We spray orchards and rice for our member farms, run our own fleet and pay for its repairs in our own workshops.
We need a six-rotor agricultural spray drone, 250 a year.

1. Payload: 16 kg (16 litres) of liquid per flight.
2. Spraying: 4.5 L/min for heavy cover and 2 L/min for light cover. Changing tips between the two is fine. No dripping after shut-off.
3. Reloading: by one person in gloves, without tools, and with no open liquid handled over the electrics.
4. Flight: 8 minutes of hovering from a full load, with a fifth of the charge left. Total thrust at least 1.8 times the full take-off weight, for gusts.
5. Battery: it must take the packs we already own: 44.4 V, 22 Ah, 6.1 kg, 172 wide × 116 deep × 232 mm high, with a QS12 socket on the left side, seen from the nose.
6. Transport: in a covered pickup bed, within 1,300 × 1,200 × 750 mm high. Made ready without tools, with no arms or rotors taken off.
7. Mass: two people lift it. At most 28 kg with battery and without liquid.
8. Ground: it lands on stubble. Everything except what it stands on stays at least 150 mm clear.
9. Environment: fertiliser and pesticide mist, dust, and a hose-down every evening.
10. Pilot: a forward picture, and lights at the rotors for work at dusk.
11. Repair: a broken blade, arm, motor or leg is replaced by itself with ordinary hand tools. Few kinds of spares.
12. Cost: aim for 6,000 euros ex works without battery, with tooling spread over two years.

The designer's answer:

**What a full load asks of the rotors**

I budget 22.5 kg dry with battery, but allow 25 kg until the first one is weighed. With 16 kg of liquid that is 41 kg, or 402 N: 67 N a rotor in hover.

The pack is fixed, so rotor size decides the flight time. A 736 mm rotor makes 65 N at 2,900 rpm with 2.3 N m. That is 700 W on the shaft, and six draw about 110 A at 86% efficiency. At 67 N it is about 115 A: 22 Ah × 0.8 / 115 A = 9.2 min. Induced power rises as diameter falls, so 600 mm rotors would give 7.5 min and fail.

On a 1,630 mm motor circle neighbours stand 815 mm apart, which leaves 79 mm between tips.

**Where 16 litres can sit**

| Choice | Taken | Rejected, and why |
|---|---|---|
| Reloading | Closed tank, swapped whole | Fixed tank: liquid is poured above the electrics |
| Tank position | Down through the frame | On the deck the same tank, with its loop, tops out at 533 + 441 = 974 mm. A flat one fits under 750 mm, but surges more and sits above the rotor arms. Under the frame, 17.5 kg must be changed between the legs |
| Transport | Arms fold level | Pull-off arms: loose parts, and six power plugs opened in the mist |
| Fold lock | Threaded sleeve | Over-centre latch: quicker, but needs adjusting as it wears |
| Frame plates | 1.9 mm aluminium | Carbon laminate: about 40% lighter at equal thickness, but dearer, and it can't be folded into brackets |

The cost aim settles the last row, and the 28 kg limit allows it.

The tank stands on a tray 235 mm above ground. Two sprung pins reach 5 mm into its sides and hold it down. With both pulled and the dry-break coupling parted, it lifts out shut by its loop. The pack stands behind it: 17.5 kg at 47 mm ahead of centre against 6.1 kg at 105 mm behind puts the pair 8 mm ahead.

**A frame with a hole in its middle**

At 4,500 rpm a rotor lifts 155 N. The side arm is longest, 639 mm from rotor to clamp middle, so its clamp takes 99 N m. Two plates 53.9 mm apart, centre to centre, carry that as 1.8 kN each, or 460 N for each of four M5 screws. The tank's opening, 246 × 176 mm, interrupts both plates, so two side webs and ten posts tie them together.

The arm tube is carbon, 40 × 37 mm. At the clamp's mouth, 155 N × 609 mm / 1,683 mm³ = 56 MPa.

**Folds that carry lift**

The fold of a side arm sees 155 N × 421 mm = 65 N m. Two aluminium halves butt face to face. A sleeve with an M50 × 1.5 thread draws them together, so the 5 mm pin serves only for folding. Eight turns free the sleeve, which then slides along the arm and stays on it. An O-ring resists shaking loose. Whether hand-tightening keeps the faces shut at 65 N m is still to be worked out.

The front and rear arms fold 120°. The side arms stop at 107.5° and 103.3°, against their neighbours.

**Rotor, motor and blade**

| | Needed | Given |
|---|---|---|
| Hover torque | 2.4 N m | 3.4 N m rated |
| Torque at 135 N, 4,200 rpm | 2.3 × (4,200/2,900)² = 4.8 N m | 6 N m peak, for seconds |
| Pack current, hover | 115 A | plug 250 A |
| Pack current, peak | 450 A | plug 500 A |

The motors drive directly, so there is no gearbox to mend. Two 6901 bearings sit 25 mm apart, centre to centre, in a turned carrier, and a circlip below the lower one takes the lift. Each blade swings on a 12 mm boss, so it can be laid along the arm.

**Liquid, current and mist**

A bought 5 L/min diaphragm pump feeds four anti-drip nozzles under the side and front rotors. Four 110-04 tips pass 5 L/min at about 1.9 bar; 110-02 tips serve the low rate. A strainer behind the coupling can be opened with the tank shut off.

Power runs from one distribution board between the plates. Each arm's harness runs inside its tube and through the hollow fold. The hoses follow outside, held under the frame by four clips. The top plate roofs the electrics, and a rubber rim round the tank's opening turns spills outward. Speed controllers are potted and lie on finned pod covers.

**Pieces and their making**

| Pieces | Material | Process, and what it asks |
|---|---|---|
| Top plate, camera plate, webs, saddles | aluminium 6061-T6 | Laser-cut flat; webs and saddles are tapped edgewise |
| Bottom plate, tray, latch brackets | aluminium 5052-H32 | Laser-cut and folded; this alloy takes the tight bends |
| Root clamps, leg sockets | aluminium 6061-T6 | Sawn from extrusions; one clamp fits all six arms |
| Pod housings and covers | aluminium A380 | Die-cast: 1,500 of each a year bear the tool; draft on the main walls |
| Hinges, sleeves, carriers, bells | aluminium 6061-T6 | Turned; all but the carriers are then milled |
| Shafts | stainless steel 303 | Turned |
| Blades, rod mounts, tee clamps | PA6-GF30 | Injection-moulded |
| Canopy, chin cover | ASA | Thermoformed; 3° draft on the canopy's side walls |
| Tank | HDPE | Rotomoulded: a cheap tool for 250 a year |
| Legs, braces | aluminium 6061-T6 | Tube bent in T4, then aged: T6 would crack at radii of 38 and 40 mm |
| Arm tubes, stators, controllers, pump, fittings | – | Bought |

**Building it and mending it**

Pods and arms are built on the bench. Clamps, posts, webs and legs go onto the bottom plate, then the board and avionics, then the top plate. Arms slide into their clamps and plug in. Braces, tray, camera and pump follow, then covers, tank, nozzles, hoses, propellers and last the battery.

With the canopy and the battery off, an arm comes out after its two pinch bolts, its retaining screw, its power and signal plugs and, where fitted, its hose. A blade needs only its strap off. A leg takes longest: the screws of its rear socket lie under the side arm's clamp, so the top plate and that clamp come off first. The hinge halves are bonded to their tubes, so a cracked tube means a new arm assembly.

**Against the brief**

1. Payload: to be tested. I estimate 16.5 L to the brim, which leaves little air above 16 L.
2. Spray rates and dripping: to be tested; the pump is rated at 5 L/min.
3. Reloading: tool-free and closed by layout; gloved handling to be tested.
4. Hover time: 9.2 min estimated, to be tested. Thrust: 6 × 135 / 402 = 2.0 times weight, to be tested. At rated torque it is only about 1.4 times. At 44.4 V the 100 rpm/V motors reach just 4,440 rpm unloaded, so thrust with the pack's sag must be worked out.
5. Battery: met for 172 × 116 × 232 mm; the pack stands between guides with 1 mm a side, 1.6 mm in depth and 8 mm below the nearest screw heads, its plug on the left seen from the nose.
6. Transport: met, about 1,100 × 1,000 × 676 mm against 1,300 × 1,200 × 750 mm. Nothing clips the folded arms, so a 5 m strap with a cam buckle must come with each drone and go round them. It isn't in the model yet; their girth is at most 2 × (1,100 + 1,000) = 4,200 mm.
7. Mass: 22.5 to 25 kg estimated, to be weighed.
8. Clearance: met, 170 mm under the hose elbow, the lowest point, against 150 mm.
9. Mist and washing: to be tested. The model's 6901 bearings have no seals, so sealed ones must be specified first.
10. Picture and lights: fitted; visibility at dusk to be tested.
11. Repair: met for the blade, and for motor and arm as assemblies. A leg is replaced by itself too, but only with the frame opened. Left and right legs are separate spares, as are three arm lengths and two hands of blade.
12. Cost: not costed. A priced parts list, with tooling spread over 500 drones, is due before release. Aluminium plates, the rotomoulded tank, thermoformed covers and six equal pods serve it.

One weak spot I don't accept: nothing senses an unlocked sleeve; the pilot must check six by hand, and if one is missed, an arm can give way in flight and 41 kg comes down. Before release, each fold needs a sealed switch that keeps all motors from starting until its sleeve is screwed home, tried wet and shaken with each sleeve in turn left loose. That need is missed so far. Still to be worked out are the switch's seat on a hinge wall only 2.2 mm thick, its lead's way into the arm tube, and a trip point fine enough to catch a sleeve one turn, or 1.5 mm, short of home. The model doesn't have these switches yet.

Weak spots still open:
- The battery plug is the only isolator. The buyer must be asked whether a separate switch is wanted.
- A full tank bulges and may rub the rubber rim, which stands 1 mm off. If the bulge, once calculated, exceeds that, the rim's 2 mm lip must be thinner.
- Moulded blades bend markedly at full thrust; strength and flutter need a sum for damp PA6-GF30, then a test before flight, and a thicker blade if either fails.

design.py (build123d, millimetres) builds the pieces and their assembly, and ends with product, the parts list, where each made piece names the folder of its shop programs. Its other words: bodies: what moves as one, the first standing still; joins: how the copies of a body hold; joints: a tree, each at 0 in the pose drawn; stops: copies that meet at the end of a range; couples: gears, screws, belts and cables; cables: drawn only; order: each copy with the way it comes from, and how far; show: about six seconds of the product at work; yearly: how many are made in a year; spec: the ratings, loads, sizes and flows of such a product; drives: what moves each axis; tools: tool points with their payload; balances: it walks, flies, swims or balances. Part 1 of 4:

FILE: design.py
"""Six-rotor folding spray drone with a 16 litre drop-in tank. The nose points to -y."""

import functools
import math

from build123d import *


# Arms. An arm's own frame lies on its tube's axis under the rotor, x outward.
MOTOR_CIRCLE = 1630
ARM_Z = 505
TUBE_D, TUBE_BORE = 40, 37
# kind: from the rotor to the fold, and to the middle of the root clamp
SPANS = {"Side": (421, 639), "Front": (333, 564), "Rear": (370, 617)}
FRONT_HEADING, REAR_HEADING = 64, 66
ARMS = [("Side", 0), ("Rear", REAR_HEADING), ("Rear", 180 - REAR_HEADING), ("Side", 180), ("Front", 180 + FRONT_HEADING), ("Front", -FRONT_HEADING)]
SPRAY_ARMS = (0, 3, 4, 5)
TUBE_PAST_CLAMP, RETAINER_X = 28, -15  # the tube's end and its retaining screw, from the clamp's middle
BOND = 0.1  # play on the diameter of a bonded seat
LEAD_IN = 0.5

# Fold, about the plane where its halves butt
SOCKET_D, ROOT_SOCKET_END, ARM_SOCKET_END = 44.5, -72, 46
ROOT_TUBE_END, ARM_TUBE_END = -16, 12
PILOT_D, CABLE_BORE, BUSH_L = 48, 22.2, 12
LOCK_THREAD, LOCK_PITCH, LOCK_FROM, LOCK_TO = 50, 1.5, -26, -14  # M50 x 1.5
COLLAR_END, COLLAR_NOSE, COLLAR_BEVEL, SOCKET_TAPER = 14, 1, 0.3, 4  # bevels lead the sleeve back over socket and collar
CLOCK_PIN, ROOT_PIN_X, ARM_PIN_X = 4, -44, 33  # ISO 8752 pins, flush underneath, clock each half on its tube
PIN_D, PIN_OFFSET, LUG_R, LUG_ROOM = 5, 17, 6, 9  # ISO 8734 pin
TONGUE, FORK, LUG_PLAY = 14, 26, 0.1  # they bear the unlocked arm and 50 N at its end
RING_X, RING_GROOVE, RING_BORE, RING_CORD = 22.5, (42.4, 2), 42, 1.5  # an O-ring, squeezed 20%, keeps the sleeve from shaking loose
SLOT_R, LUG_FILLET = 22.5, 3.3
FOLD = 120
SLEEVE_D, SLEEVE_STEP_D, SLEEVE_STEP, SLEEVE_END = 55, 49, 19.5, 25
SLEEVE_BORE, SLEEVE_NECK, SLEEVE_MOUTH, RELIEF, RELIEF_RAMP, SHOULDER_R = PILOT_D + 0.1, SOCKET_D + 0.3, 51.6, 3.15, 3, 0.4
FLUTES, FLUTE_R, FLUTE_DEPTH, FLUTE_FROM, FLUTE_TO = 10, 10, 1, -20, 12

# Motor pod
POD_R, POD_TOP, POD_BOTTOM, POD_WALL, DECK, CAST_DRAFT = 46, 17, -13, 3.2, 3, 1.5
NOSE_X, NOSE_ROOT, NOSE_TIP, NOSE_BROW = 60, 25, 18, 8
NECK_D, NECK_END, NECK_ROOT, TUBE_STOP, THROAT, FLARE_R = 45, -102, -46.5, -62, 24, 36
NECK_RIBS, NECK_RIB_PITCH, NECK_RIB_H = 12, 4.5, 1.1
EAR_Y, EAR_Z, EAR_FROM, EAR_TO = 27, 13, -101, -80
PINCH_HOLES = [(x, y) for x in (-96, -85) for y in (-23, 23)]  # M3, set to 0.6 N m with threadlocker
POD_SEAT, SLIT, SLIT_END = TUBE_D + 0.05, 1.8, -70
POD_SCREW_X, POD_SCREW_Z = -80, -26.5  # a screw from below clocks the pod in a hole of its tube
COVER_HOLES = [(x, y) for x in (-29, 29) for y in (-29, 29)]
CARRIER_HOLES = [(x, y) for x in (-13, 13) for y in (-13, 13)]
PHASE_HOLE, PHASE_AT, PHASE_D = 16, (-32, -2), 3  # the phases' plug passes the hole, and their grommet then seals it
PHASE_BORES, PHASE_LIP = [(3, -1.75), (0, 3.5), (-3, -1.75)], 1.5
LAMP_D, LAMP_PITCH, LAMP_Z = 5.5, 8, -5
COVER_T, COVER_END, FIN_R, FIN_H, FIN_PITCH = 2, TUBE_STOP + 3.5, 43.5, 3, 5
ESC = (56, 46, 15)
# the controller's keyed plugs, each in its socket: width, length and height, and where it stands
PHASE_PLUG, LAMP_PLUG, HARNESS_PLUG = (14, 16, 6), (6, 10, 5), (16, 14, 9)
PHASE_PLUG_AT, LAMP_PLUG_AT, HARNESS_PLUG_Z = (19, -4), (-12, -17), -9

# Motor
SHAFT_D, BEARING_D, BEARING_W, RING_STEP, BALL_D = 12, 24, 6, 15.8, 2.8  # 6901 bearings
CARRIER_D, CARRIER_PILOT, CARRIER_FOOT = 44, 29, POD_TOP - DECK
CARRIER_WAIST, CARRIER_THREAD = 20.5, 5.8
STATOR_D, STATOR_BORE, STACK_FROM, STACK_TO, SLOTS, POLES = 81, 36, 25, 45, 36, 42
CAN_D, CAN_BORE, CAN_FROM, CAN_TO = 88, 85, 19, 48
BELL_D, BELL_UNDER, BELL_RIM, BELL_TOP = 90, 50, 54.5, 56
BELL_SPIGOT, BELL_RECESS = CAN_BORE + 0.08, STATOR_D + 1  # the magnet ring is pressed on with retaining compound, and the spigot passes outside the stator
GROOVES = [(49, 1.3, 42.5), (51.3, 2, 36)]  # foot, width and inner radius; the upper one is the fan's outlet
FAN_SLOTS, FAN_SLOT_W, FAN_FROM, FAN_TO, FAN_TOP = 16, 7.94, 26, 35.5, sum(GROOVES[1][:2])  # the vanes between the slots draw air up through the stator
SHAFT_TOP = 59
BEARING_SEAT, JOURNAL = BEARING_D - 0.01, SHAFT_D + 0.01  # M7 for the lower bearing and k5 for the upper one
FLOATING_SEAT, SLIP_JOURNAL = BEARING_D + 0.02, SHAFT_D - 0.02  # G6 and f6: the other ring of each slides home
PRELOAD_SPRING, PRELOAD_ROOM = (23.6, 20, 0.3), 0.5  # a wave spring under the upper bearing; pressed flat, it is the rotor's lower stop
CLIP_GROOVE, CLIP_W, SHAFT_END, SHAFT_FLANGE, SHAFT_PRESS = 11.5, 1.3, CARRIER_FOOT - 3.5, 18.5, 0.05
CLIP_Z, CLIP_FLANK = CARRIER_FOOT - 1, CARRIER_FOOT - 1.15  # the spring keeps the circlip against the lower bearing

# Propeller, 29 inch: it hovers on 65 N at 2900 rpm and 2.3 N m, and gives 135 N at 4200 rpm, or 155 N at 4500 rpm on a full pack
PIVOT, PIVOT_D, POST_X, POST_D = 33, 12, 14.5, 8
HUB_W, HUB_TOP, ROOT_T, ROOT_R, WAVE_GAP, STRAP_T = 20, 64, 10, 12.2, 0.65, 3.04  # the eye bears 2 kN at 4500 rpm, with 16 MPa in its net section
WAVE_T, WAVE_H = 0.4, 1  # the spring washer stands higher than its gap
STRAP_Z = HUB_TOP + ROOT_T + WAVE_GAP
# from the pivot: leading edge, trailing edge, height of the leading edge over the root's middle, twist, thickness
BLADE = [(3, 9.5, -9.5, 0, 0, 9.6), (20, 14.5, -18, 1.8, 8, 7.6), (65, 22.5, -30.5, 4.3, 14.5, 4.5), (130, 23, -29.5, 3, 12.5, 3.7),
         (205, 18.5, -24.5, 1.2, 10.5, 3), (275, 12.5, -18.5, 0.3, 8.7, 2.3), (320, 7, -12.5, 0.7, 7.8, 1.85), (335, 5, -10, 1, 7.5, 1.7)]
CAMBER, BLADE_NECK = 0.07, 50  # twist and camber give a thrust of twice the weight
FOIL_STATIONS, FOIL_HALVES = (0, 0.015, 0.07, 0.2, 0.4, 0.65, 0.87, 1), (0, 0.15, 0.32, 0.47, 0.49, 0.36, 0.18, 0)  # parts of chord and thickness
ROTOR_TURNS = (89, 88.5, 91, 91, 91.5, 89)

# Drop rod and nozzle
ROD_X, ROD_D, ROD_BORE, ROD_TOP, ROD_END = -7.5, 16, 13, -44, -177
MOUNT_D, MOUNT_TOP, MOUNT_FLOOR, MOUNT_SOCKET_D, MOUNT_END = 58, POD_BOTTOM - COVER_T - FIN_H, -43.5, 24, -86
MOUNT_SCREW_Y = 23.5
MOUNT_WALL, MOUNT_RIB_H, ROD_SEAT = 2.5, 14, ROD_D + 0.03
ROD_SLOT_Z, ROD_SLOT = -126, (30, 8)
VALVE_Z, NOZZLE_CAP_Z, NOZZLE_TIP_Z = -208, -230, -261
ROD_BOLT_Z = -52
NOZZLE_INLET_Z, NOZZLE_SEAT_Z = ROD_END + 25, NOZZLE_CAP_Z - 12
NOZZLE_SCREW_Z, NOZZLE_THREAD = ROD_END + 7, 4.4  # with this screw out, the nozzle draws its hose's end out of the rod

# Centre frame
PLATE_T, CLAMP_H, CLAMP_L, CLAMP_D, CLAMP_LAND, CLAMP_SEAT = 1.9, 52, 60, 45, 30, TUBE_D + 0.05
CLAMP_EAR, CLAMP_EAR_TOP, CLAMP_EAR_FOOT, CLAMP_SLIT, CLAMP_RELIEF = 28, 14, -14, 1.6, (39, 3)
CLAMP_GUSSET_Y, CLAMP_GUSSET_Z = 20, 22  # a gusset ties each ear to its land; the M4 pinch bolts are set to 2.2 N m
CLAMP_SCREWS, CLAMP_BOLTS, KEY_HOLE = [(x, y) for x in (-25, 25) for y in (-10, 10)], [(-13, 24), (13, 24)], 8
WASHERS = {3: (7, 3.2, 0.5)}  # ISO 7089
FRAME_LOW, FRAME_HIGH = ARM_Z - CLAMP_H / 2, ARM_Z + CLAMP_H / 2
UNDERSIDE, DECK_Z = FRAME_LOW - PLATE_T, FRAME_HIGH + PLATE_T
PLATE_EDGE = [(60, -274, 30), (150, -252, 10), (204, -224, 8), (204, -185, 8), (188, -165, 8), (188, -55, 8), (206, -37, 5), (206, 37, 5), (188, 55, 8), (188, 120, 8), (204, 138, 8), (204, 163, 8), (130, 236, 10)]
POSTS = [(s * x, y) for x, y in ((55, -258), (45, -154), (45, 53), (176, 75), (95, 222)) for s in (-1, 1)]
POST_OD = 7.94
WEB_X, WEB_Y, WEB_L, WEB_T, WEB_PITCH, WEB_THREAD = 148, -87, 96, 7.94, 28, 10
WELL_GAP, WELL_CORNER, TRIM_LIP, TRIM_W, TRIM_H = 3, 18, 2, 6, 5  # the plates' opening, and its rubber rim, which guides the tank and turns spilt liquid away
TAB_W, TAB_TOP, TAB_R, TAB_SCREW_Z = 16, 503, 2, 494
SIDE_TABS, REAR_TABS = (-125, 88), (-45, 45)
TAB_L = TAB_TOP - FRAME_LOW - TAB_R

# Canopy. A facet is a point on it and the way it faces; one that faces sideways is mirrored.
SKIN, FORM_DRAFT = 2, 3
HEM_Z, NOSE_HEM_Z, HEM_LOW_Y, HEM_RISE_Y = 476, 468, -290, -255
TAIL_Y = 201  # behind the rear arms the hem is as low as at the nose
CANOPY_X, CORNER_Y, CANOPY_REAR = 212, 172, 250
FACE_R, FACE_Y, FACE_LEAN = 420, -295, 10.5
ROOF_R, ROOF_Y, ROOF_Z = 1100, -140, 603
SCOOP_R, SCOOP_AT, SCOOP_RISE = 54, (199, -240, 599), 6
BUMPER, BUMPER_Z, BUMPER_X, LEDGE_LEAN = 3, 520, 134, 58
POCKET_X, POCKET_Z = 90, 561
BROW_Z, BROW_R, BAND_Z, BAND_R = 592, 455, 583, 270  # an arched band joins the two pockets under the brow
NOTCH_D = 45
BATTERY_WAY, COVER_HOLE, CLINCH_D = 200, 4, 4.2  # the tail's hem is cut back where the pack slides out; M3 clinch nuts

# Chin cover
CHIN_Z, CHIN_FRONT, CHIN_REAR, CHIN_X, CHIN_KEEL = 428, -272, -146, 140, 85
KEEL_NOTCH, KEEL_NOTCH_X, KEEL_NOTCH_FLANK = 8, 45, 15
CHIN_HOLES = [(s * 149, y) for y in (-212, -152) for s in (-1, 1)]
CHIN_FLANGE, CHIN_RELIEF = 156, (11, 3.5)

# Tank
TANK_WALL, TANK_ROUND = 3, 8
WELL_X, WELL_FRONT, WELL_REAR, TANK_FLOOR = 120, -132, 38, 235
PANEL_X, PANEL_STEP = 95, 4
TANK_RIB, FRONT_RIB_ZS, REAR_RIB_ZS = (26, 13, 6), (426, 478), (296, 356, 416, 476)  # width, depth to the flanks' apex and radius; sunk ribs keep the full tank from bulging onto the plates
HEAD_X, HEAD_FRONT, HEAD_REAR, HEAD_FLAT, HEAD_CORNER_Y = 136, -208, 124, 62, -168
RIDGE_Z = 617
LOOP_R, LOOP_Y, LOOP_Z, LOOP_W, LOOP_T = 90, -6, 586, 32, 24
CAP_AT, CAP_LEAN, CAP_D, CAP_H, CAP_T, CAP_RIBS, CAP_DRAFT = (0, -145, 657), 10, 110, 24, 2.5, 24, 0.6
FILLER_D, FILLER_BORE, FILLER_PITCH, FILLER_PILOT = 104, 88, 4, 3.5  # a plain pilot in its mouth squares the cap, and three turns shut it
GASKET_T, GASKET_SET, BEAD_W = 2, 1.75, 1  # a narrow bead on each neck presses its gasket
FILLER_SEAT, WELD_SPIGOT, THREAD_RELIEF, NECK_NOSE = -26.6, 3, 5, 2
VENT_Y, VENT_D = 28, 20
SUMP_Y, SUMP_D, SUMP_END, SUMP_BORE, SUMP_PITCH = -47, 40, 219, 24, 3
OUTLET_D, OUTLET_RIM, OUTLET_FLOOR, OUTLET_END, PORT_THREAD = 50, 233, SUMP_END - GASKET_SET, 208, 13.16  # G1/4 port
OUTLET_FLUTES, OUTLET_FLUTE_D, OUTLET_FLUTE_DEPTH, OUTLET_FLUTE_L, OUTLET_WAY = 10, 11.11, 2, 16, 60  # the shut cap passes through the tray
COUPLING_L, COUPLING_NOSE, ELBOW_AXIS, ELBOW_REACH = 22, (9.5, 13), 9, 23.5

# Tank latches: two index plungers under the frame reach into pockets in the tank's sides
LATCH_Z, LATCH_POCKET, LATCH_PLAY = 447, (26, 16, 7), 1.5
PLUNGER_D, PLUNGER_PITCH, PLUNGER_L, PLUNGER_HEAD, PLUNGER_PIN, PLUNGER_TRAVEL, PLUNGER_NUT = 12, 1.5, 20, 7, 6, 6, 6
LATCH_X = WELL_X + 1 + PLUNGER_NUT
BRACKET_T, BRACKET_W, BRACKET_FOOT, BRACKET_H = 3.04, 44, 29, 43

# Landing gear
LEG_D, BRACE_D, LEG_WALL, LEG_BEND, BRACE_BEND = 19.05, 15.875, 1.5, 38, 40
LEG_X, SKID_X, SKID_Z, KNEE_Z = 178, 228, 15, 105
# a leg's end: the way it rakes and by how much, y at its knee and at its toe, and the height of the brace's clamp
LEG_ENDS = {"Front": (-1, 16, -296, -311, 259), "Rear": (1, 30, 212, 241, 250)}
SOCKET_W, SOCKET_BORE, SOCKET_FLOOR, SOCKET_MOUTH, SOCKET_BOLT = 25, 19.5, 8, 31, 20
FOAM_D, FOAM_BORE, FOAM_L, FOAM_YS = 30, 18, 135, (-185, 115)
CROSS_Z, BRACE_X, TRAY_T = 312, 143, 3.04
TRAY_Z = TANK_FLOOR - TRAY_T
BRACE_Z = TRAY_Z - BRACE_D / 2
TEE_WALL, TEE_W, TEE_L, TEE_STOP, TEE_GAP, TEE_BOLT, TEE_EAR, TEE_EAR_H, TEE_BOSS_H = 3, 26, 42, 12.5, 0.3, 30, -15.5, 4.3, 11.5
SADDLE_T, SADDLE_SCREW, SADDLE_THREAD, TRAY_SADDLES, CAMERA_SADDLE_X = 9.53, 14, 9.2, (-114, 58), 52
TRAY_FLANGE, TANK_PLAY, PACK_PLAY = 22, 2, 1
BAR_T, RIB_H, RIB_END_H, RIB_SCREW_XS, RIB_THREAD = 6.35, 22, 12, (-125, -80, -25, 25, 80, 125), 8  # the rib between tank and pack
PACK_STOP, PACK_STOP_SCREW_X = (100, 10), 40  # the pack is lifted over it, and the straps hold it down behind it
LINER_T, LINER_ROOM = 2, 1.55  # rubber in each saddle

# Camera and pump
CAMERA_Y, CAMERA_Z, CAMERA_W, CAMERA_H, CAMERA_LAMP_X = -280, 320, 92, 38, 27
CAMERA_HOLES = [(-29, 331), (29, 331)]
SPARE_HOLES = [(s * x, z) for s in (-1, 1) for x in (42, 62) for z in (305, 319, 333)]
PUMP_Y, PUMP_PORT_Z, PUMP_PORT_X, PUMP_TOP = -203, 251, 42, 380
PUMP_HOLES = [(x, z) for x in (-27, 27) for z in (293, 352)]

# Hoses and push-in fittings
HOSE_D, BRANCH_D, FITTING_D, FITTING_REACH, STEM, COLLAR_H = 8, 6, 14.5, 18, 3, 3
NOSE_TEE, ARM_TEE, SIDE_UNION, PUMP_UNION = (0, -296, 459), (179, -270, 467), (266, 0, 475), (80, PUMP_Y, PUMP_PORT_Z)
REDUCER_AT, REDUCER_DIP, HOSE_SAG = (-47, 0, -83), 51, -35
RISER_X = 135
HOSE_CLIP_W, HOSE_CLIP_T, HOSE_CLIP_REACH, HOSE_CLIP_END = 10, 1, 10, 15  # four P-clips under the frame carry the hoses
HOSE_CLIP_HOLES = [(s * 191, -42) for s in (-1, 1)]  # for the rear pair; the front pair shares the chin cover's front screws
METER_AT, METER_R, METER_W, METER_OFFSET = (-88, -112), 14, 20, 9  # in the suction line, under the tray
STRAINER_Y, STRAINER_L, STRAINER_SCREW = -30, 50, 9  # after the coupling, so that its bowl is opened with the tank shut off

# Electrics
BATTERY, BATTERY_Y, STRAP_YS, WEBBING = (172, 116, 232), 105, (86, 146), (20, 1.5)
PLUG, PLUG_Y, PLUG_Z, PLUG_NOSE = (26, 36, 44), 116, 300, (14, 32, 16)  # on the pack's left side, clear of its way out
BOARD, BOARD_T, BOARD_Y, STANDOFF = (232, 82), 3.2, 176, 10
BOARD_HOLES = [(s * x, y) for x, y in ((111, -35), (60, 35)) for s in (-1, 1)]
ARM_SOCKET_XS, ARM_SOCKET_Y, XT90_PITCH, XT90 = (34.5, 57.5, -57.5, -34.5, -11.5, 11.5), -26.5, 10.9, (21, 40, 10.5)
ARM_PLUG_END = ARM_SOCKET_Y + 3 - XT90[1]
LAMP_BOARD, LAMP_BOARD_T, LENS_T, LENS_FOOT = (26, 12), 1, 1.5, 2
CONTROLLER_AT, COMPASS_AT, POWER_MODULE_AT, RECEIVER_AT = (0, -232), (0, -240), (-75, -222), (0, -235)
COMPASS_STALK, COMPASS_FOOT, COMPASS_SCREW_X = 44, 6, 11  # it stands under the crown of the hood, midway between the front arms
FLOOR_PORT, PORT_D, PORT_BORE = (0, -168), 20, 15
GLAND_D, GLAND_PITCH, GLAND_STUD, GLAND_NUT = 16, 1.5, 8, 5  # M16 cable glands, EN 62444
CONTROLLER, PAD_T, POWER_MODULE, RECEIVER = (73, 46, 17), 4, (44, 34, 15), (50, 35, 13)
HARNESS_D, BATTERY_LEAD_D, LEAD_HOLE, BATTERY_PADS = 8, 10, 8, [(-103, -2), (-103, 26)]
LEAD_PORTS = [(x, BOARD_Y + y) for x, y in BATTERY_PADS]
HEADER_Y, LOOM_AT, MODULE_OUTLET_AT, PUMP_OUTLET_AT = -15, (76, 0), (-47, 30), (-47, 16)


LOW = (Align.CENTER, Align.CENTER, Align.MIN)
HIGH = (Align.CENTER, Align.CENTER, Align.MAX)
SIDES = (-1, 1)


def sin(degrees):
    return math.sin(math.radians(degrees))


def cos(degrees):
    return math.cos(math.radians(degrees))


def tan(degrees):
    return math.tan(math.radians(degrees))


def outline(corners, plane=Plane.XY):
    """A closed outline; a corner's third number is its radius."""
    with BuildSketch() as flat:
        Polygon(*[c[:2] for c in corners], align=None)
        for c in corners:
            if len(c) > 2:
                fillet(flat.vertices().sort_by_distance((*c[:2], 0))[0], c[2])
    face = flat.sketch.face()
    return plane * (face if face.normal_at().Z > 0 else -face)


def mirrored(half):
    """The corners of an outline that is symmetric about x = 0."""
    return [*half, *[(-c[0], *c[1:]) for c in reversed(half) if c[0]]]


def rod(d, start, end):
    """A cylinder from point to point."""
    start, end = Vector(start), Vector(end)
    return Solid.make_cylinder(d / 2, (end - start).length, Plane(start, z_dir=end - start))


def lead_in(d, at, way):
    """The chamfer in the mouth of a bore that runs that way."""
    return Solid.make_cone(d / 2 + LEAD_IN, d / 2, LEAD_IN, Plane(at, z_dir=way))


def drilled(d, depth, at, way):
    """A blind hole with the drill's point."""
    return Plane(at, z_dir=way) * Solid.revolve(outline([(0, 0), (d / 2, 0), (d / 2, depth), (0, depth + d / 2 * tan(31))], Plane.XZ), 360, Axis.Z)


def flange(x, y, heading, width, height, t):
    """A square flange, bent up at a radius of one thickness; its bend begins at (x, y) on the sheet's underside."""
    with BuildSketch(Plane.XZ) as section:
        with Locations((0, 2 * t)):
            Circle(2 * t)
            Circle(t, mode=Mode.SUBTRACT)
            Rectangle(2 * t, 2 * t, align=(Align.MIN, Align.MAX), mode=Mode.INTERSECT)
        with Locations((t, 2 * t)):
            Rectangle(t, height - 2 * t, align=(Align.MIN, Align.MIN))
    return Location((x, y, 0), heading) * Pos(Y=-width / 2) * Solid.extrude(section.sketch.face(), (0, width, 0))


def facing(a, b, c, way):
    """The facet through three points that faces roughly that way."""
    normal = (Vector(b) - Vector(a)).cross(Vector(c) - Vector(a))
    return a, tuple(normal if normal.dot(Vector(way)) > 0 else -normal)


def faceted(facets, inset=0, mirror_x=True):
    """The body behind all of its facets, each moved in by inset."""
    with BuildPart() as block:
        with Locations((0, 0, 500)):
            Box(1200, 1200, 1200)
        for at, way in facets:
            for s in SIDES if mirror_x and abs(way[0]) > 1e-9 else (1,):
                normal = Vector(s * way[0], *way[1:]).normalized()
                split(bisect_by=Plane(Vector(s * at[0], *at[1:]) - normal * inset, z_dir=normal), keep=Keep.BOTTOM)
    return block.part


# ---------------------------------------------------------------- canopy and chin cover

SIDE_WALL = ((CANOPY_X, 0, HEM_Z), (cos(FORM_DRAFT), 0, sin(FORM_DRAFT)))
REAR_WALL = ((0, CANOPY_REAR, HEM_Z), (0, cos(FORM_DRAFT), sin(FORM_DRAFT)))
CANOPY_FACETS = [SIDE_WALL, REAR_WALL, ((CANOPY_X, CORNER_Y, HEM_Z), (1, 1, 0.08)), ((208, 0, 545), (1, 0, 0.36)), facing((150, 60, 586), (196, 0, 578), (207, 165, 544), (1, 0, 1))]
HOOD = [facing((0, -268, 595), (0, -218, 613), (114, -250, 592), (0, -1, 1)), ((0, -218, 613), (0.085, 0, 1)), ((116, -200, 600), (1, 0, 0.3)), ((0, -150, 600), (0, 1, 0.3)), ((0, 0, 585), (0, 0, -1))]
HOOD_RIB = [((116, -220, 605), (-1, 0, 1)), ((126, -220, 604), (1, 0, 1.2)), ((120, -250, 598), (0.3, -1, 1.2)), ((120, -195, 609), (0, -0.2, 1)), ((120, -186, 609), (0, 1, 0.6)), ((0, 0, 585), (0, 0, -1))]
BUMPER_FACETS = [facing((BUMPER_X - 2, -267, BUMPER_Z), (BUMPER_X + 30, -265, NOSE_HEM_Z), (BUMPER_X + 1, -262.5, BUMPER_Z), (1, -1, 0)), ((0, -200, 0), (0, 1, 0))]
POCKET_FACETS = [((POCKET_X, -265, POCKET_Z), (-1, 0.7, -0.1)), ((0, 0, POCKET_Z - 10), (0, 0, -1)), ((0, -200, 0), (0, 1, 0))]
BAND_FACETS = [((POCKET_X + 10, 0, 0), (1, 0, 0)), *POCKET_FACETS[1:]]
HOOD_PANEL = [facing((0, -263, 597), (0, -222, 607), (60, -222, 607), (0, 0, -1)), ((0, -223, 611), (0.2, 1, -0.5)), ((0, 0, 640), (0, 0, 1)), ((80, 0, 0), (1, 0, 0)), ((0, -263.5, 0), (0, -1, 0))]


def face_barrel(lean, y, z, plan_r=FACE_R):
    """The nose's curve: a large barrel that leans back and passes through (0, y, z)."""
    axis, back, r = Vector(0, sin(lean), cos(lean)), Vector(0, cos(lean), -sin(lean)), plan_r * cos(FACE_LEAN) / cos(lean)
    return Solid.make_cylinder(r, 1200, Plane(Vector(0, y, z) + back * r - axis * 600, x_dir=back, z_dir=axis))


def face_y(z):
    return FACE_Y + (z - NOSE_HEM_Z) * tan(FACE_LEAN)


def tank_opening(gap):
    """The tank's head in plan."""
    return outline(mirrored([(HEAD_FLAT + gap / 2, HEAD_FRONT - gap, 10), (HEAD_X + gap, HEAD_CORNER_Y - gap / 2, 10), (HEAD_X + gap, HEAD_REAR + gap, 10)]))


@functools.cache
def canopy_body():
    """The canopy's outer form, drawn on below its hem."""
    walls = faceted([*CANOPY_FACETS, ((0, 0, NOSE_HEM_Z - 10), (0, 0, -1))])
    roof = Solid.make_cylinder(ROOF_R, 600, Plane((-300, ROOF_Y, ROOF_Z - ROOF_R), x_dir=(0, 0, -1), z_dir=(1, 0, 0)))
    face = face_barrel(FACE_LEAN, FACE_Y, NOSE_HEM_Z)
    bumper = faceted(BUMPER_FACETS) & walls & face_barrel(FACE_LEAN, FACE_Y - BUMPER, NOSE_HEM_Z) & face_barrel(LEDGE_LEAN, face_y(BUMPER_Z) - BUMPER / 2, BUMPER_Z)
    brow = face_barrel(2, face_y(BROW_Z), BROW_Z, BROW_R)
    pocket = faceted(POCKET_FACETS, mirror_x=False) - brow - face_barrel(LEDGE_LEAN, face_y(POCKET_Z) + 2, POCKET_Z)
    band = faceted(BAND_FACETS) - brow - face_barrel(LEDGE_LEAN, face_y(BAND_Z) + 1, BAND_Z, BAND_R)
    along = Vector(0, cos(SCOOP_RISE), sin(SCOOP_RISE))
    scoop = Solid.make_cylinder(SCOOP_R, 600, Plane(Vector(SCOOP_AT) - along * 100, x_dir=along.cross(Vector(-1, 0, 0)), z_dir=along))
    rib = faceted(HOOD_RIB, mirror_x=False)
    with BuildPart() as body:
        add(walls)
        add(roof, mode=Mode.INTERSECT)
        add(face, mode=Mode.INTERSECT)
        add([bumper, faceted(HOOD) & face])
        add([rib, rib.mirror(Plane.YZ)])
        add([pocket, pocket.mirror(Plane.YZ), band, faceted(HOOD_PANEL)], mode=Mode.SUBTRACT)
        add([scoop, scoop.mirror(Plane.YZ)], mode=Mode.SUBTRACT)
    return body.part


def room_in(body, wall):
    """What a skin of even thickness leaves inside a body."""
    return offset(body, -wall, kind=Kind.ARC, mode=Mode.PRIVATE)


def wall_screws():
    """Where the canopy's six screws bear, z outward"""
    out = (TAB_SCREW_Z - HEM_Z) * tan(FORM_DRAFT)
    sides = [Plane((s * (CANOPY_X - out), y, TAB_SCREW_Z), z_dir=(s * cos(FORM_DRAFT), 0, sin(FORM_DRAFT))) for s in SIDES for y in SIDE_TABS]
    return [p.location for p in sides + [Plane((x, CANOPY_REAR - out, TAB_SCREW_Z), z_dir=REAR_WALL[1]) for x in REAR_TABS]]


def arch_places():
    """On each arm's axis, inside the canopy's wall."""
    return [place * Pos(X=CLAMP_L / 2 - 6) for place in clamp_places()]


def make_canopy():
    with BuildPart() as canopy:
        add(canopy_body())
        add(room_in(canopy_body(), SKIN), mode=Mode.SUBTRACT)
        extrude(Pos(Z=DECK_Z) * tank_opening(2), 150, mode=Mode.SUBTRACT)
        hem = [(-320, NOSE_HEM_Z), (HEM_LOW_Y, NOSE_HEM_Z), (HEM_RISE_Y, HEM_Z), (TAIL_Y, HEM_Z), (TAIL_Y, NOSE_HEM_Z), (320, NOSE_HEM_Z), (320, 450), (-320, 450)]
        extrude(outline(hem, Plane.YZ), 300, both=True, mode=Mode.SUBTRACT)
        for place in arch_places():  # an arch over each arm
            with BuildSketch(Plane(place * Location(Plane.YZ))):
                Circle(NOTCH_D / 2)
                Rectangle(NOTCH_D, 60, align=(Align.CENTER, Align.MAX))
            extrude(amount=80, mode=Mode.SUBTRACT)
        with Locations((0, CANOPY_REAR, HEM_Z)):
            Box(BATTERY_WAY, 20, 30, align=HIGH, mode=Mode.SUBTRACT)
        with Locations(*wall_screws()):
            Cylinder(COVER_HOLE / 2, 12, mode=Mode.SUBTRACT)
    return canopy.part


CHIN_FACETS = [((0, 0, CHIN_Z), (0, 0, -1)), ((0, CHIN_FRONT, UNDERSIDE), (0, -1, -0.08)), ((0, CHIN_REAR, UNDERSIDE), (0, 1, -0.08)), ((CHIN_X, 0, UNDERSIDE), (1, 0, -0.08)),
               ((CHIN_KEEL, CHIN_FRONT, UNDERSIDE), (0.45, -1, -0.08)), ((CHIN_KEEL, 0, CHIN_Z), (0.36, 0, -1))]


@functools.cache
def chin_body():
    """The chin's outer form, under the slab whose underside makes its flange."""
    with BuildPart() as body:
        add(faceted([*CHIN_FACETS, ((0, 0, UNDERSIDE), (0, 0, 1))]))
        extrude(outline(mirrored([(KEEL_NOTCH_X + 2 * KEEL_NOTCH_FLANK, CHIN_Z - KEEL_NOTCH), (KEEL_NOTCH_X, CHIN_Z + KEEL_NOTCH)]), Plane.XZ), 300, both=True, mode=Mode.SUBTRACT)
        with Locations((0, (CHIN_FRONT + CHIN_REAR) / 2, UNDERSIDE - SKIN)):
            Box(2 * CHIN_FLANGE + 40, CHIN_REAR - CHIN_FRONT + 50, 20, align=LOW)
    return body.part


def chin_rim():
    return outline(mirrored([(CHIN_KEEL + 2, CHIN_FRONT - 5, 8), (CHIN_X + 4, CHIN_FRONT + 21, 8), (CHIN_X + 4, -228, 4), (CHIN_FLANGE, -219, 4),
                             (CHIN_FLANGE, -190, 6), (CHIN_FLANGE - 5, -172, 6), (CHIN_FLANGE, -158, 6), (CHIN_FLANGE, CHIN_REAR + 5, 8)]))


def chin_reliefs():
    """Where a root clamp's screw has its head over the chin's wall"""
    return [(x, y, UNDERSIDE) for x, y in at_clamps(CLAMP_SCREWS) if y < CHIN_REAR and abs(x) < CHIN_X + CHIN_RELIEF[0] / 2]


def make_chin_cover():
    with BuildPart() as chin:
        add(chin_body())
        add(room_in(chin_body(), SKIN), mode=Mode.SUBTRACT)
        extrude(Pos(Z=UNDERSIDE + 5) * chin_rim(), -70, mode=Mode.INTERSECT)
        with Locations(*[(x, y, UNDERSIDE) for x, y in CHIN_HOLES]):
            Cylinder(COVER_HOLE / 2, 3 * SKIN, mode=Mode.SUBTRACT)
        with Locations((*FLOOR_PORT, CHIN_Z + KEEL_NOTCH)):
            Cylinder(PORT_D / 2, 3 * SKIN, mode=Mode.SUBTRACT)  # leads to pump and camera
        add([drilled(*CHIN_RELIEF, at, (0, 0, -1)) for at in chin_reliefs()], mode=Mode.SUBTRACT)
    return chin.part


# ---------------------------------------------------------------- tank

CAP_PLACE = Location(CAP_AT, (CAP_LEAN, 0, 0))
FILLER_PLACE, SUMP_PLACE = CAP_PLACE * Pos(Z=FILLER_SEAT), Location((0, SUMP_Y, TANK_FLOOR), (180, 0, 0))
FILLER_TOP = -CAP_T - GASKET_SET
NECKS = {"Filler": (FILLER_D, FILLER_BORE, FILLER_TOP - FILLER_SEAT, FILLER_PITCH), "Sump": (SUMP_D, SUMP_BORE, TANK_FLOOR - SUMP_END, SUMP_PITCH)}
TANK_WELL = [((WELL_X, 0, 0), (1, 0, 0)), ((0, WELL_FRONT + PANEL_STEP, 0), (0, -1, 0)), ((0, WELL_REAR, 0), (0, 1, 0)), ((WELL_X - 14, WELL_FRONT, 0), (1, -1, 0)), ((WELL_X - 14, WELL_REAR, 0), (1, 1, 0)),
             ((0, 0, TANK_FLOOR), (0, 0, -1)), ((0, 0, 570), (0, 0, 1))]
TANK_PANEL = [((PANEL_X, 0, 0), (1, 0, 0)), ((0, WELL_FRONT, 0), (0, -1, 0)), ((0, 0, 0), (0, 1, 0)), ((0, 0, TANK_FLOOR + PANEL_STEP), (0, 0, -1)), ((0, 0, 565), (0, 0, 1))]
TANK_HEAD = [((HEAD_X - 2, 0, 0), (1, 0, 0)), ((0, HEAD_FRONT, 0), (0, -1, 0)), ((0, 100, 0), (0, 1, 0)), facing((HEAD_FLAT, HEAD_FRONT, 0), (HEAD_X, HEAD_CORNER_Y, 0), (HEAD_X, HEAD_CORNER_Y, 1), (1, -1, 0)),
             facing((HEAD_X, HEAD_CORNER_Y, 604), (HEAD_X, 40, 590), (40, -195, 614), (0, 0, 1)), ((0, -195, 614), (0, 0.067, 1)), ((0, 0, DECK_Z + 10), (0, 0, -1))]
TANK_RIDGE = [((0, 0, RIDGE_Z), (0, 0, 1)), ((0, 60, RIDGE_Z), (0, -1, 1.1)), ((0, 114, RIDGE_Z), (0, 1, 0.25)), ((112, 0, RIDGE_Z), (1, 0, 0.72)), ((110, 72, RIDGE_Z), (1, -1, 1.5)),
              ((HEAD_X, 0, 0), (1, 0, 0)), ((0, HEAD_REAR, 0), (0, 1, 0)), ((0, 15, 0), (0, -1, 0)), ((0, 0, DECK_Z + 8), (0, 0, -1))]
TANK_PEDESTAL = [(tuple(FILLER_PLACE.position), (0, -sin(CAP_LEAN), cos(CAP_LEAN))), ((0, HEAD_FRONT + 4, 0), (0, -1, 0)), ((68, -190, 612), (1, 0, 0.6)), ((0, -70, 605), (0, 1, 0.3)),
                 ((HEAD_FLAT - 4, HEAD_FRONT + 4, 0), (0.54, -1, 0)), ((0, 0, 580), (0, 0, -1))]


def tank_rib(way):
    """The section of a rounded rib that is sunk that way along y into a wall."""
    width, depth, r = TANK_RIB
    return outline([(-way * r, -width), (0, -width), (0, -width / 2, r), (way * depth, 0, r), (0, width / 2, r), (0, width), (-way * r, width)], Plane.YZ)


@functools.cache
def tank_body():
    with BuildPart() as body:
        for facets in (TANK_WELL, TANK_PANEL, TANK_HEAD, TANK_RIDGE, TANK_PEDESTAL):
            add(offset(faceted(facets, TANK_ROUND), TANK_ROUND, kind=Kind.ARC, mode=Mode.PRIVATE))
        with BuildSketch(Plane.XY.offset(LOOP_Z)):  # carrying loop
            with Locations((0, LOOP_Y - LOOP_R + LOOP_T / 2)):
                RectangleRounded(LOOP_W, LOOP_T, TANK_ROUND)
        revolve(axis=Axis((0, LOOP_Y, LOOP_Z), (-1, 0, 0)), revolution_arc=180)
        for y, way, heights in ((WELL_FRONT, 1, FRONT_RIB_ZS), (WELL_REAR, -1, REAR_RIB_ZS)):
            for z in heights:
                extrude(Pos(-WELL_X, y, z) * tank_rib(way), 2 * WELL_X, dir=(1, 0, 0), mode=Mode.SUBTRACT)
        width, height, depth = LATCH_POCKET
        for s in SIDES:
            with BuildSketch(Plane((s * WELL_X, WEB_Y, LATCH_Z - PLUNGER_PIN / 2 - LATCH_PLAY + height / 2), x_dir=(0, 1, 0), z_dir=(-s, 0, 0))):
                RectangleRounded(width, height, 4)
            extrude(amount=depth, taper=2, mode=Mode.SUBTRACT)
    return body.part


def make_tank():
    with BuildPart() as tank:
        add(tank_body())
        add(room_in(tank_body(), TANK_WALL), mode=Mode.SUBTRACT)
        for place, bore in ((FILLER_PLACE, FILLER_BORE), (SUMP_PLACE, SUMP_BORE)):
            with Locations(place):
                Cylinder(bore / 2 + WELD_SPIGOT, 4 * TANK_WALL, mode=Mode.SUBTRACT)
    return tank.part


def neck_mouth(which):
    """A neck's outside and inside, each from the sealing bead down."""
    d, bore, length, pitch = NECKS[which]
    root = d - 1.25 * pitch
    bead = (bore + root) / 4
    return ([(bead + BEAD_W / 2, length), (root / 2, length - 1), (root / 2, length - NECK_NOSE), (d / 2, length - NECK_NOSE - (d - root) / 2 * tan(30))],
            [(bead - BEAD_W / 2, length), (bore / 2, length - 1)])


def make_neck(which):
    """A threaded neck that is spin-welded into the tank's wall, which lies under z = 0"""
    (d, bore, *_), (outside, inside) = NECKS[which], neck_mouth(which)
    spigot = bore / 2 + WELD_SPIGOT - BOND / 2
    with BuildPart() as neck:
        revolve(outline([(bore / 2, -TANK_WALL), (spigot - 0.5, -TANK_WALL), (spigot, 0.5 - TANK_WALL), (spigot, 0), (d / 2, 0), *outside[::-1], *inside], Plane.XZ), Axis.Z)
    return neck.part


def make_filler_cap():
    r, lean, thread = CAP_D / 2, CAP_H * tan(CAP_DRAFT), FILLER_D / 2
    with BuildPart() as cap:
        revolve(outline([(0, 0), (r - 4, 0), (r - 3.5, 1.5), (r - 1, 1.5), (r, 0.5), (r + lean, -CAP_H), (thread + 0.2, -CAP_H), (thread + 0.2, FILLER_PILOT - CAP_H), (thread, FILLER_PILOT - CAP_H),
                         (thread, -CAP_T - THREAD_RELIEF), (thread + 0.2, -CAP_T - THREAD_RELIEF), (thread + 0.2, -CAP_T), (0, -CAP_T)], Plane.XZ), Axis.Z)
        with BuildSketch(Plane.XY.offset(-CAP_H)):  # grip ribs
            with PolarLocations(r + 0.1, CAP_RIBS):
                RectangleRounded(2, 8.5, 0.8)
        extrude(amount=CAP_H - 5, taper=1)
        with Locations((0, VENT_Y)):
            Cylinder(6.1, 4 * CAP_T, mode=Mode.SUBTRACT)
    return cap.part


# ---------------------------------------------------------------- arms

def arm_place(k):
    return Location((MOTOR_CIRCLE / 2 * cos(60 * k), MOTOR_CIRCLE / 2 * sin(60 * k), ARM_Z), (0, 0, ARMS[k][1]))


def fold_place(k):
    return arm_place(k) * Pos(X=-SPANS[ARMS[k][0]][0])


def fold_half(way):
    """A hinge half's plan, from its butt face, round the lug, to the slanted face that ends the fold."""
    reach = 20
    with BuildSketch() as plan:
        add(outline([(0, -30), (0, PIN_OFFSET), (way * reach * sin(FOLD / 2), PIN_OFFSET + reach * cos(FOLD / 2)), (way * 80, PIN_OFFSET + reach * cos(FOLD / 2)), (way * 80, -30)]))
        with Locations((0, PIN_OFFSET)):
            Circle(LUG_R)
        fillet([v for v in plan.vertices() if abs(math.hypot(v.X, v.Y - PIN_OFFSET) - LUG_R) < 0.01 and (abs(v.X) < 0.01 and v.Y < PIN_OFFSET or abs(abs(v.X) - LUG_R * sin(FOLD / 2)) < 0.01)], LUG_FILLET)
    return plan.sketch


ROOT_HALF = [(ROOT_SOCKET_END, TUBE_D / 2 + 0.35), (ROOT_SOCKET_END, SOCKET_D / 2 - 0.6), (ROOT_SOCKET_END + 0.6, SOCKET_D / 2), (LOCK_FROM, SOCKET_D / 2), (LOCK_FROM, LOCK_THREAD / 2 - 1), (LOCK_FROM + 1, LOCK_THREAD / 2),
             (LOCK_TO - 1, LOCK_THREAD / 2), (LOCK_TO, PILOT_D / 2), (LUG_R, PILOT_D / 2), (LUG_R, CABLE_BORE / 2), (ROOT_TUBE_END, CABLE_BORE / 2), (ROOT_TUBE_END, (TUBE_D + BOND) / 2), (ROOT_SOCKET_END + 0.55, (TUBE_D + BOND) / 2)]
ARM_OUTSIDE = [(ARM_SOCKET_END, TUBE_D / 2 + 0.7), (ARM_SOCKET_END - SOCKET_TAPER, SOCKET_D / 2), (COLLAR_END, SOCKET_D / 2), (COLLAR_END, PILOT_D / 2 - COLLAR_BEVEL), (COLLAR_END - COLLAR_NOSE, PILOT_D / 2)]
ARM_HALF = [*ARM_OUTSIDE, (-LUG_R, PILOT_D / 2), (-LUG_R, CABLE_BORE / 2), (ARM_TUBE_END, CABLE_BORE / 2), (ARM_TUBE_END, (TUBE_D + BOND) / 2), (ARM_SOCKET_END - 0.55, (TUBE_D + BOND) / 2), (ARM_SOCKET_END, TUBE_D / 2 + 0.35)]
SLEEVE_INSIDE = [(COLLAR_END, SLEEVE_BORE / 2, SHOULDER_R), (COLLAR_END, SLEEVE_NECK / 2 + COLLAR_BEVEL), (COLLAR_END + COLLAR_NOSE, SLEEVE_NECK / 2), (SLEEVE_END, SLEEVE_NECK / 2)]


def hole_below(d, x):
    """A cross hole in the underside of what lies along x."""
    return rod(d, (x, 0, 0), (x, 0, -TUBE_D))


def make_root_hinge():
    with BuildPart() as half:
        revolve(outline(ROOT_HALF), Axis.X)
        extrude(fold_half(-1), 30, both=True, mode=Mode.INTERSECT)
        with Locations(*[(0, PIN_OFFSET, s * (FORK / 2 + 10)) for s in SIDES]):
            Cylinder(LUG_ROOM, 20, mode=Mode.SUBTRACT)
        with Locations((SLOT_R - LUG_ROOM, PIN_OFFSET)):
            Cylinder(SLOT_R, TONGUE + 2 * LUG_PLAY, mode=Mode.SUBTRACT)
        with Locations((0, PIN_OFFSET)):
            Cylinder((PIN_D - 0.02) / 2, 60, mode=Mode.SUBTRACT)  # the pin is pressed in
        add(hole_below(CLOCK_PIN, ROOT_PIN_X), mode=Mode.SUBTRACT)
    return half.part


def make_arm_hinge():
    with BuildPart() as half:
        revolve(outline(ARM_HALF), Axis.X)
        extrude(annulus(PILOT_D, RING_GROOVE[0], Plane.YZ.offset(RING_X)), RING_GROOVE[1] / 2, both=True, mode=Mode.SUBTRACT)
        extrude(fold_half(1), 30, both=True, mode=Mode.INTERSECT)
        with Locations(*[(0, PIN_OFFSET, s * (TONGUE / 2 + 15)) for s in SIDES]):
            Cylinder(LUG_ROOM, 30, mode=Mode.SUBTRACT)
        with Locations((0, PIN_OFFSET)):
            Cylinder((PIN_D + 0.03) / 2, 60, mode=Mode.SUBTRACT)
        add(hole_below(CLOCK_PIN, ARM_PIN_X), mode=Mode.SUBTRACT)
    return half.part


def make_lock_sleeve():
    r, step, thread = SLEEVE_D / 2, SLEEVE_STEP_D / 2, LOCK_THREAD / 2
    with BuildPart() as sleeve:
        revolve(outline([(LOCK_FROM, SLEEVE_MOUTH / 2), (LOCK_FROM, r - 1), (LOCK_FROM + 1, r), (SLEEVE_STEP - r + step, r), (SLEEVE_STEP, step), (SLEEVE_END - 0.6, step), (SLEEVE_END, step - 0.6), *SLEEVE_INSIDE[::-1],
                         (LOCK_TO + RELIEF + RELIEF_RAMP, SLEEVE_BORE / 2), (LOCK_TO + RELIEF, thread + 0.2), (LOCK_TO, thread + 0.2), (LOCK_TO, thread), (LOCK_FROM + SLEEVE_MOUTH / 2 - thread, thread)]), Axis.X)
        with BuildSketch(Plane.YZ.offset(FLUTE_FROM)):
            with PolarLocations(r - FLUTE_DEPTH + FLUTE_R, FLUTES):
                Circle(FLUTE_R)
        extrude(amount=FLUTE_TO - FLUTE_FROM, mode=Mode.SUBTRACT)
    return sleeve.part


def annulus(d, bore, plane=Plane.XY):
    with BuildSketch(plane) as ring:
        Circle(d / 2)
        Circle(bore / 2, mode=Mode.SUBTRACT)
    return ring.sketch


def inner_length(kind):
    return SPANS[kind][1] + TUBE_PAST_CLAMP - SPANS[kind][0] + ROOT_TUBE_END


def outer_length(kind):
    return SPANS[kind][0] - ARM_TUBE_END + TUBE_STOP


def make_inner_tube(kind):
    with BuildPart() as tube:
        extrude(annulus(TUBE_D, TUBE_BORE, Plane.YZ), inner_length(kind))
        with Locations((TUBE_PAST_CLAMP + RETAINER_X, 0, 0)):
            Cylinder(1.55, TUBE_D, align=LOW, mode=Mode.SUBTRACT)  # for the retaining screw
        add(hole_below(CLOCK_PIN, inner_length(kind) + ROOT_PIN_X - ROOT_TUBE_END), mode=Mode.SUBTRACT)
    return tube.part


def make_outer_tube(kind):
    with BuildPart() as tube:
        extrude(annulus(TUBE_D, TUBE_BORE, Plane.YZ), outer_length(kind))
        add([hole_below(CLOCK_PIN, ARM_PIN_X - ARM_TUBE_END), hole_below(4.1, outer_length(kind) + POD_SCREW_X - TUBE_STOP)], mode=Mode.SUBTRACT)
    return tube.part


# ---------------------------------------------------------------- motor pod

def pod_plan(inset=0, rear=TUBE_STOP - 7):
    """The drum with its lamp nose and the throat that flares into it."""
    with BuildSketch() as plan:
        Circle(POD_R - inset)
        Polygon((20, inset - NOSE_ROOT - 4), (NOSE_X - inset, inset - NOSE_TIP), (NOSE_X - inset, NOSE_TIP - inset), (20, NOSE_ROOT + 4 - inset), align=None)
        Polygon((0, THROAT - inset), (-80, THROAT - inset), (-80, inset - THROAT), (0, inset - THROAT), align=None)
        fillet([v for v in plan.vertices() if -45 < v.X < -30], FLARE_R + inset)
        fillet([v for v in plan.vertices() if 25 < v.X < 45], 2 + inset)
        fillet([v for v in plan.vertices() if v.X > 55], 5 - inset)
        split(bisect_by=Plane.YZ.offset(rear))
    return plan.sketch.face()


def drafted(face, z0, z1, angle=CAST_DRAFT):
    """A face raised from z0 to z1, narrowing as it goes."""
    with BuildPart() as block:
        extrude(Pos(Z=z0) * face, abs(z1 - z0), dir=(0, 0, math.copysign(1, z1 - z0)))
        draft([f for f in block.faces() if abs(f.normal_at().Z) < 0.5], Plane((0, 0, z0), z_dir=(0, 0, z1 - z0)), angle)
    return block.part


def nose_brow(inset):
    """What the sloping top of the lamp nose leaves off."""
    return Solid.extrude(outline([(POD_R + 1, POD_TOP - inset), (NOSE_X + 17, 2 * NOSE_BROW - POD_TOP - inset), (NOSE_X + 17, 30), (POD_R + 1, 30)], Plane.XZ.offset(-40)), (0, -80, 0))

@functools.cache
def pod_room():
    """The controller's room, open below"""
    with BuildPart() as room:
        add(drafted(pod_plan(POD_WALL - 0.6, COVER_END + 3), POD_BOTTOM, POD_TOP - DECK))
        add(nose_brow(DECK), mode=Mode.SUBTRACT)
        vault = outline([(COVER_END + 3.8, -20), (NECK_ROOT - 2, -20), (NECK_ROOT - 2, 20), (COVER_END + 3.8, 20)])
        add(drafted(vault, POD_TOP - DECK - 6, NECK_D / 2, 4) & rod(NECK_D - 6, (TUBE_STOP, 0, 0), (0, 0, 0)))
        with Locations(*[(x, y, POD_BOTTOM) for x, y in COVER_HOLES]):
            Cone(3.4, 3.4 + 36 * tan(CAST_DRAFT), 36, align=LOW, mode=Mode.SUBTRACT)
    return room.part


def neck_core():
    """The tube's seat as cast, its slit, and the cable's way on into the room."""
    mouth = SLIT / 2 + (SLIT_END - NECK_END) * tan(1)
    slit = Solid.extrude(outline([(NECK_END, -mouth), (SLIT_END, -SLIT / 2), (SLIT_END, SLIT / 2), (NECK_END, mouth)], Plane.XZ.offset(-EAR_Y - 2)), (0, -2 * EAR_Y - 4, 0))
    return Solid.revolve(outline([(NECK_END, 0), (NECK_END, TUBE_D / 2 - 0.3), (TUBE_STOP - 0.4, TUBE_D / 2 - 1.2), (TUBE_STOP - 0.4, 0)]), 360, Axis.X).fuse(
        Solid.make_cone(11.5, 11, 9, Plane((TUBE_STOP - 1, 0, 0), z_dir=(1, 0, 0))), slit)


@functools.cache
def pod_casting():
    with BuildPart() as pod:
        add(drafted(pod_plan(), 0, POD_TOP))
        add(drafted(pod_plan(), 0, POD_BOTTOM))
        revolve(outline([(TUBE_STOP - 6.5, 0), (TUBE_STOP - 6.5, NECK_D / 2 - 0.5), (TUBE_STOP + 12, 58), (80, 58), (80, 0)]), Axis.X, mode=Mode.INTERSECT)  # the throat runs out into the neck
        add(nose_brow(0), mode=Mode.SUBTRACT)
        add(rod(NECK_D, (NECK_END, 0, 0), (COVER_END - 0.5, 0, 0)))
        add(rod(NECK_D, (TUBE_STOP, 0, 0), (NECK_ROOT, 0, 0)).split(Plane.XY.offset(POD_TOP - 1)))
        for n in range(NECK_RIBS):  # cooling ribs; beside the cover, on top only
            x, r = NECK_END + 1.5 + n * NECK_RIB_PITCH, NECK_D / 2
            rib = Solid.revolve(outline([(x - 1.2, r - 0.6), (x + 1.2, r - 0.6), (x + 0.7, r + NECK_RIB_H), (x - 0.7, r + NECK_RIB_H)]), 360, Axis.X)
            add(rib if x < COVER_END - 2 else rib.split(Plane.XY.offset(POD_TOP - 3)))
        with BuildSketch(mode=Mode.PRIVATE) as ears:
            with Locations(((EAR_FROM + EAR_TO) / 2, 0)):
                RectangleRounded(EAR_TO - EAR_FROM, 2 * EAR_Y, 4)
        add([drafted(ears.sketch.face(), 0, s * EAR_Z, 2) for s in SIDES])
        with Locations((POD_SCREW_X, 0, POD_SCREW_Z)):
            Cone(4.3, 4.7, 7, align=LOW)
        add(pod_room(), mode=Mode.SUBTRACT)
        add(neck_core(), mode=Mode.SUBTRACT)
        with Locations((0, 0, POD_TOP - DECK)):
            Cylinder(CARRIER_PILOT / 2 + 0.15, DECK, align=LOW, mode=Mode.SUBTRACT)
            with Locations(PHASE_AT):
                Cylinder(PHASE_HOLE / 2, DECK, align=LOW, mode=Mode.SUBTRACT)
    return pod.part


def lamp_place():
    """On the inside of the nose's front wall, z outward."""
    x = NOSE_X - POD_WALL + 0.6 - (LAMP_Z - POD_BOTTOM) * tan(CAST_DRAFT)
    return Plane((x, 0, LAMP_Z), x_dir=(0, 1, 0), z_dir=(cos(CAST_DRAFT), 0, sin(CAST_DRAFT))).location


def tapped(d, depth, at, way):
    """A blind tapped hole: the thread at its major diameter, and the tap drill's hole past it."""
    core = {3: 2.5, 4: 3.3, 5: 4.2}[d] / 2
    deep = depth + 2.5 * (d - 2 * core)
    return Plane(at, z_dir=way) * Solid.revolve(outline([(0, 0), (d / 2, 0), (d / 2, depth), (core, depth), (core, deep), (0, deep + core * tan(31))], Plane.XZ), 360, Axis.Z)


def make_pod_housing():
    with BuildPart() as pod:
        add(pod_casting())
        add([rod(POD_SEAT, (NECK_END, 0, 0), (TUBE_STOP, 0, 0)), lead_in(POD_SEAT, (NECK_END, 0, 0), (1, 0, 0)), hole_below(4, POD_SCREW_X)], mode=Mode.SUBTRACT)
        with Locations(*PINCH_HOLES):
            Cylinder(1.7, EAR_Z, align=LOW, mode=Mode.SUBTRACT)
            Cylinder(1.5, EAR_Z, align=HIGH, mode=Mode.SUBTRACT)
        with Locations(*[(x, y, POD_TOP) for x, y in CARRIER_HOLES]):
            Cylinder(1.7, DECK, align=HIGH, mode=Mode.SUBTRACT)
        add([tapped(3, 8, (x, y, POD_BOTTOM), (0, 0, 1)) for x, y in COVER_HOLES], mode=Mode.SUBTRACT)
        with Locations(lamp_place()):
            with GridLocations(LAMP_PITCH, 0, 3, 1):
                Cylinder(LAMP_D / 2, 10, mode=Mode.SUBTRACT)
    return pod.part


@functools.cache
def cover_casting():
    """The pod's finned floor, which cools the controller."""
    plan = pod_plan(0.6, COVER_END)
    floor = POD_BOTTOM - COVER_T
    with BuildPart() as cover:
        with BuildSketch(Plane.XY.offset(floor)):
            for x in range(-8 * FIN_PITCH, 9 * FIN_PITCH, FIN_PITCH):
                screw_x, screw_y = COVER_HOLES[-1]
                with Locations((x, 0)):  # a fin stops short of the screws' heads
                    SlotOverall(2 * (screw_y - 4 if abs(abs(x) - screw_x) < 5 else math.sqrt(FIN_R**2 - x**2)), 2.2, rotation=90)
            with Locations(*[(-n * FIN_PITCH, 0) for n in (9, 10, 11)]):  # under the throat
                SlotOverall(2 * THROAT - 6, 2.2, rotation=90)
        extrude(amount=-FIN_H, taper=4)
        with Locations(*[(ROD_X, s * MOUNT_SCREW_Y, floor) for s in SIDES]):
            Cone(3.5, 3.7, FIN_H, align=HIGH)
        add(drafted(plan, POD_BOTTOM, floor, 3))
    return cover.part


def make_pod_cover():
    with BuildPart() as cover:
        add(cover_casting())
        with Locations(*[(x, y, POD_BOTTOM) for x, y in COVER_HOLES]):
            Cylinder(1.7, 20, mode=Mode.SUBTRACT)
        with Locations(*[(ROD_X, s * MOUNT_SCREW_Y, POD_BOTTOM) for s in SIDES]):
            Cylinder(1.5, 20, mode=Mode.SUBTRACT)
    return cover.part


def make_bell():
    with BuildPart() as bell:
        revolve(outline(BELL, Plane.XZ), Axis.Z)
        with BuildSketch(Plane.XY.offset(BELL_UNDER)):
            with PolarLocations((FAN_FROM + FAN_TO) / 2, FAN_SLOTS):
                SlotCenterToCenter(FAN_TO - FAN_FROM, FAN_SLOT_W)
        extrude(amount=FAN_TOP - BELL_UNDER, mode=Mode.SUBTRACT)
        with Locations((-POST_X, 0, BELL_TOP), (POST_X, 0, BELL_TOP)):
            Cylinder(2, 20, mode=Mode.SUBTRACT)
    return bell.part


BELL = [(SHAFT_D / 2, BELL_UNDER), (BELL_RECESS / 2, BELL_UNDER), (BELL_RECESS / 2, STACK_TO + 0.5), (BELL_SPIGOT / 2 - 0.4, STACK_TO + 0.5), (BELL_SPIGOT / 2, STACK_TO + 0.9), (BELL_SPIGOT / 2, CAN_TO), (CAN_D / 2, CAN_TO),
        *[c for z, w, r in GROOVES for c in ((CAN_D / 2, z), (r, z), (r, z + w), (CAN_D / 2, z + w))][:-1], (BELL_D / 2, FAN_TOP), (BELL_D / 2, BELL_RIM), (34, BELL_TOP), (SHAFT_D / 2, BELL_TOP)]


def make_magnet_ring():
    with BuildPart() as ring:
        with BuildSketch(Plane.XY.offset(CAN_FROM)):
            Circle(CAN_D / 2)
            Circle(CAN_BORE / 2, mode=Mode.SUBTRACT)
        extrude(amount=CAN_TO - CAN_FROM)
        with BuildSketch(Plane.XY.offset(STACK_FROM)):
            with PolarLocations(STATOR_D / 2 + 1.5, POLES):
                Rectangle(2, 5)
        extrude(amount=STACK_TO - STACK_FROM)
    return ring.part


def make_hub():
    with BuildPart() as hub:
        with BuildSketch(Plane.XY.offset(BELL_TOP)):
            SlotCenterToCenter(2 * PIVOT, HUB_W)
        extrude(amount=HUB_TOP - BELL_TOP)
        with BuildSketch(Plane.XY.offset(HUB_TOP)):
            with GridLocations(POST_X, 0, 3, 1):
                Circle(POST_D / 2)
            with GridLocations(2 * PIVOT, 0, 2, 1):
                Circle(PIVOT_D / 2)
        extrude(amount=STRAP_Z - HUB_TOP)
        chamfer([e for e in hub.edges().group_by(Axis.Z)[-1] if e.radius > POST_D / 2 + 0.1], LEAD_IN)
        with GridLocations(POST_X, 0, 3, 1):
            Cylinder(2.25, 200, mode=Mode.SUBTRACT)
        add([tapped(4, 11, (s * PIVOT, 0, STRAP_Z), (0, 0, -1)) for s in SIDES], mode=Mode.SUBTRACT)
        with Locations((0, 0, SHAFT_TOP + 0.5)):
            Cylinder(SHAFT_D / 2 + 0.05, 10, align=HIGH, mode=Mode.SUBTRACT)  # centres on the shaft
    return hub.part


def make_strap():
    with BuildPart() as strap:
        with BuildSketch():
            SlotCenterToCenter(2 * PIVOT, HUB_W - 2)
            with Locations(*[(x, 0) for x in (-PIVOT, -POST_X, 0, POST_X, PIVOT)]):
                Circle(2.25, mode=Mode.SUBTRACT)
        extrude(amount=STRAP_T)
    return strap.part


def blade_sections():
    """Leading edge, trailing edge and thickness at each station, for a blade that turns anticlockwise."""
    return [(Vector(x, lead, z), Vector(x, trail, z - (lead - trail) * tan(twist)), t) for x, lead, trail, z, twist, t in BLADE]


def camber_line(lead, trail):
    """A section's middle line; the camber dies away toward the neck."""
    rise = CAMBER * (lead - trail).length * min(1, (lead.X - BLADE[0][0]) / BLADE_NECK)
    return [lead + (trail - lead) * u + Vector(0, 0, 4 * rise * u * (1 - u)) for u in FOIL_STATIONS]


def aerofoil(lead, trail, t):
    """A cambered section with a round nose and a blunt tail."""
    upper, lower = ([p + Vector(0, 0, s * (h * (t - 0.8) + 0.4)) for p, h in zip(camber_line(lead, trail), FOIL_HALVES)] for s in (1, -1))
    along = [u**0.7 for u in FOIL_STATIONS]
    return Wire([Edge.make_spline(upper, parameters=along), Edge.make_line(upper[-1], lower[-1]), Edge.make_spline(lower[::-1], parameters=[1 - u for u in along[::-1]]), Edge.make_line(lower[0], upper[0])])
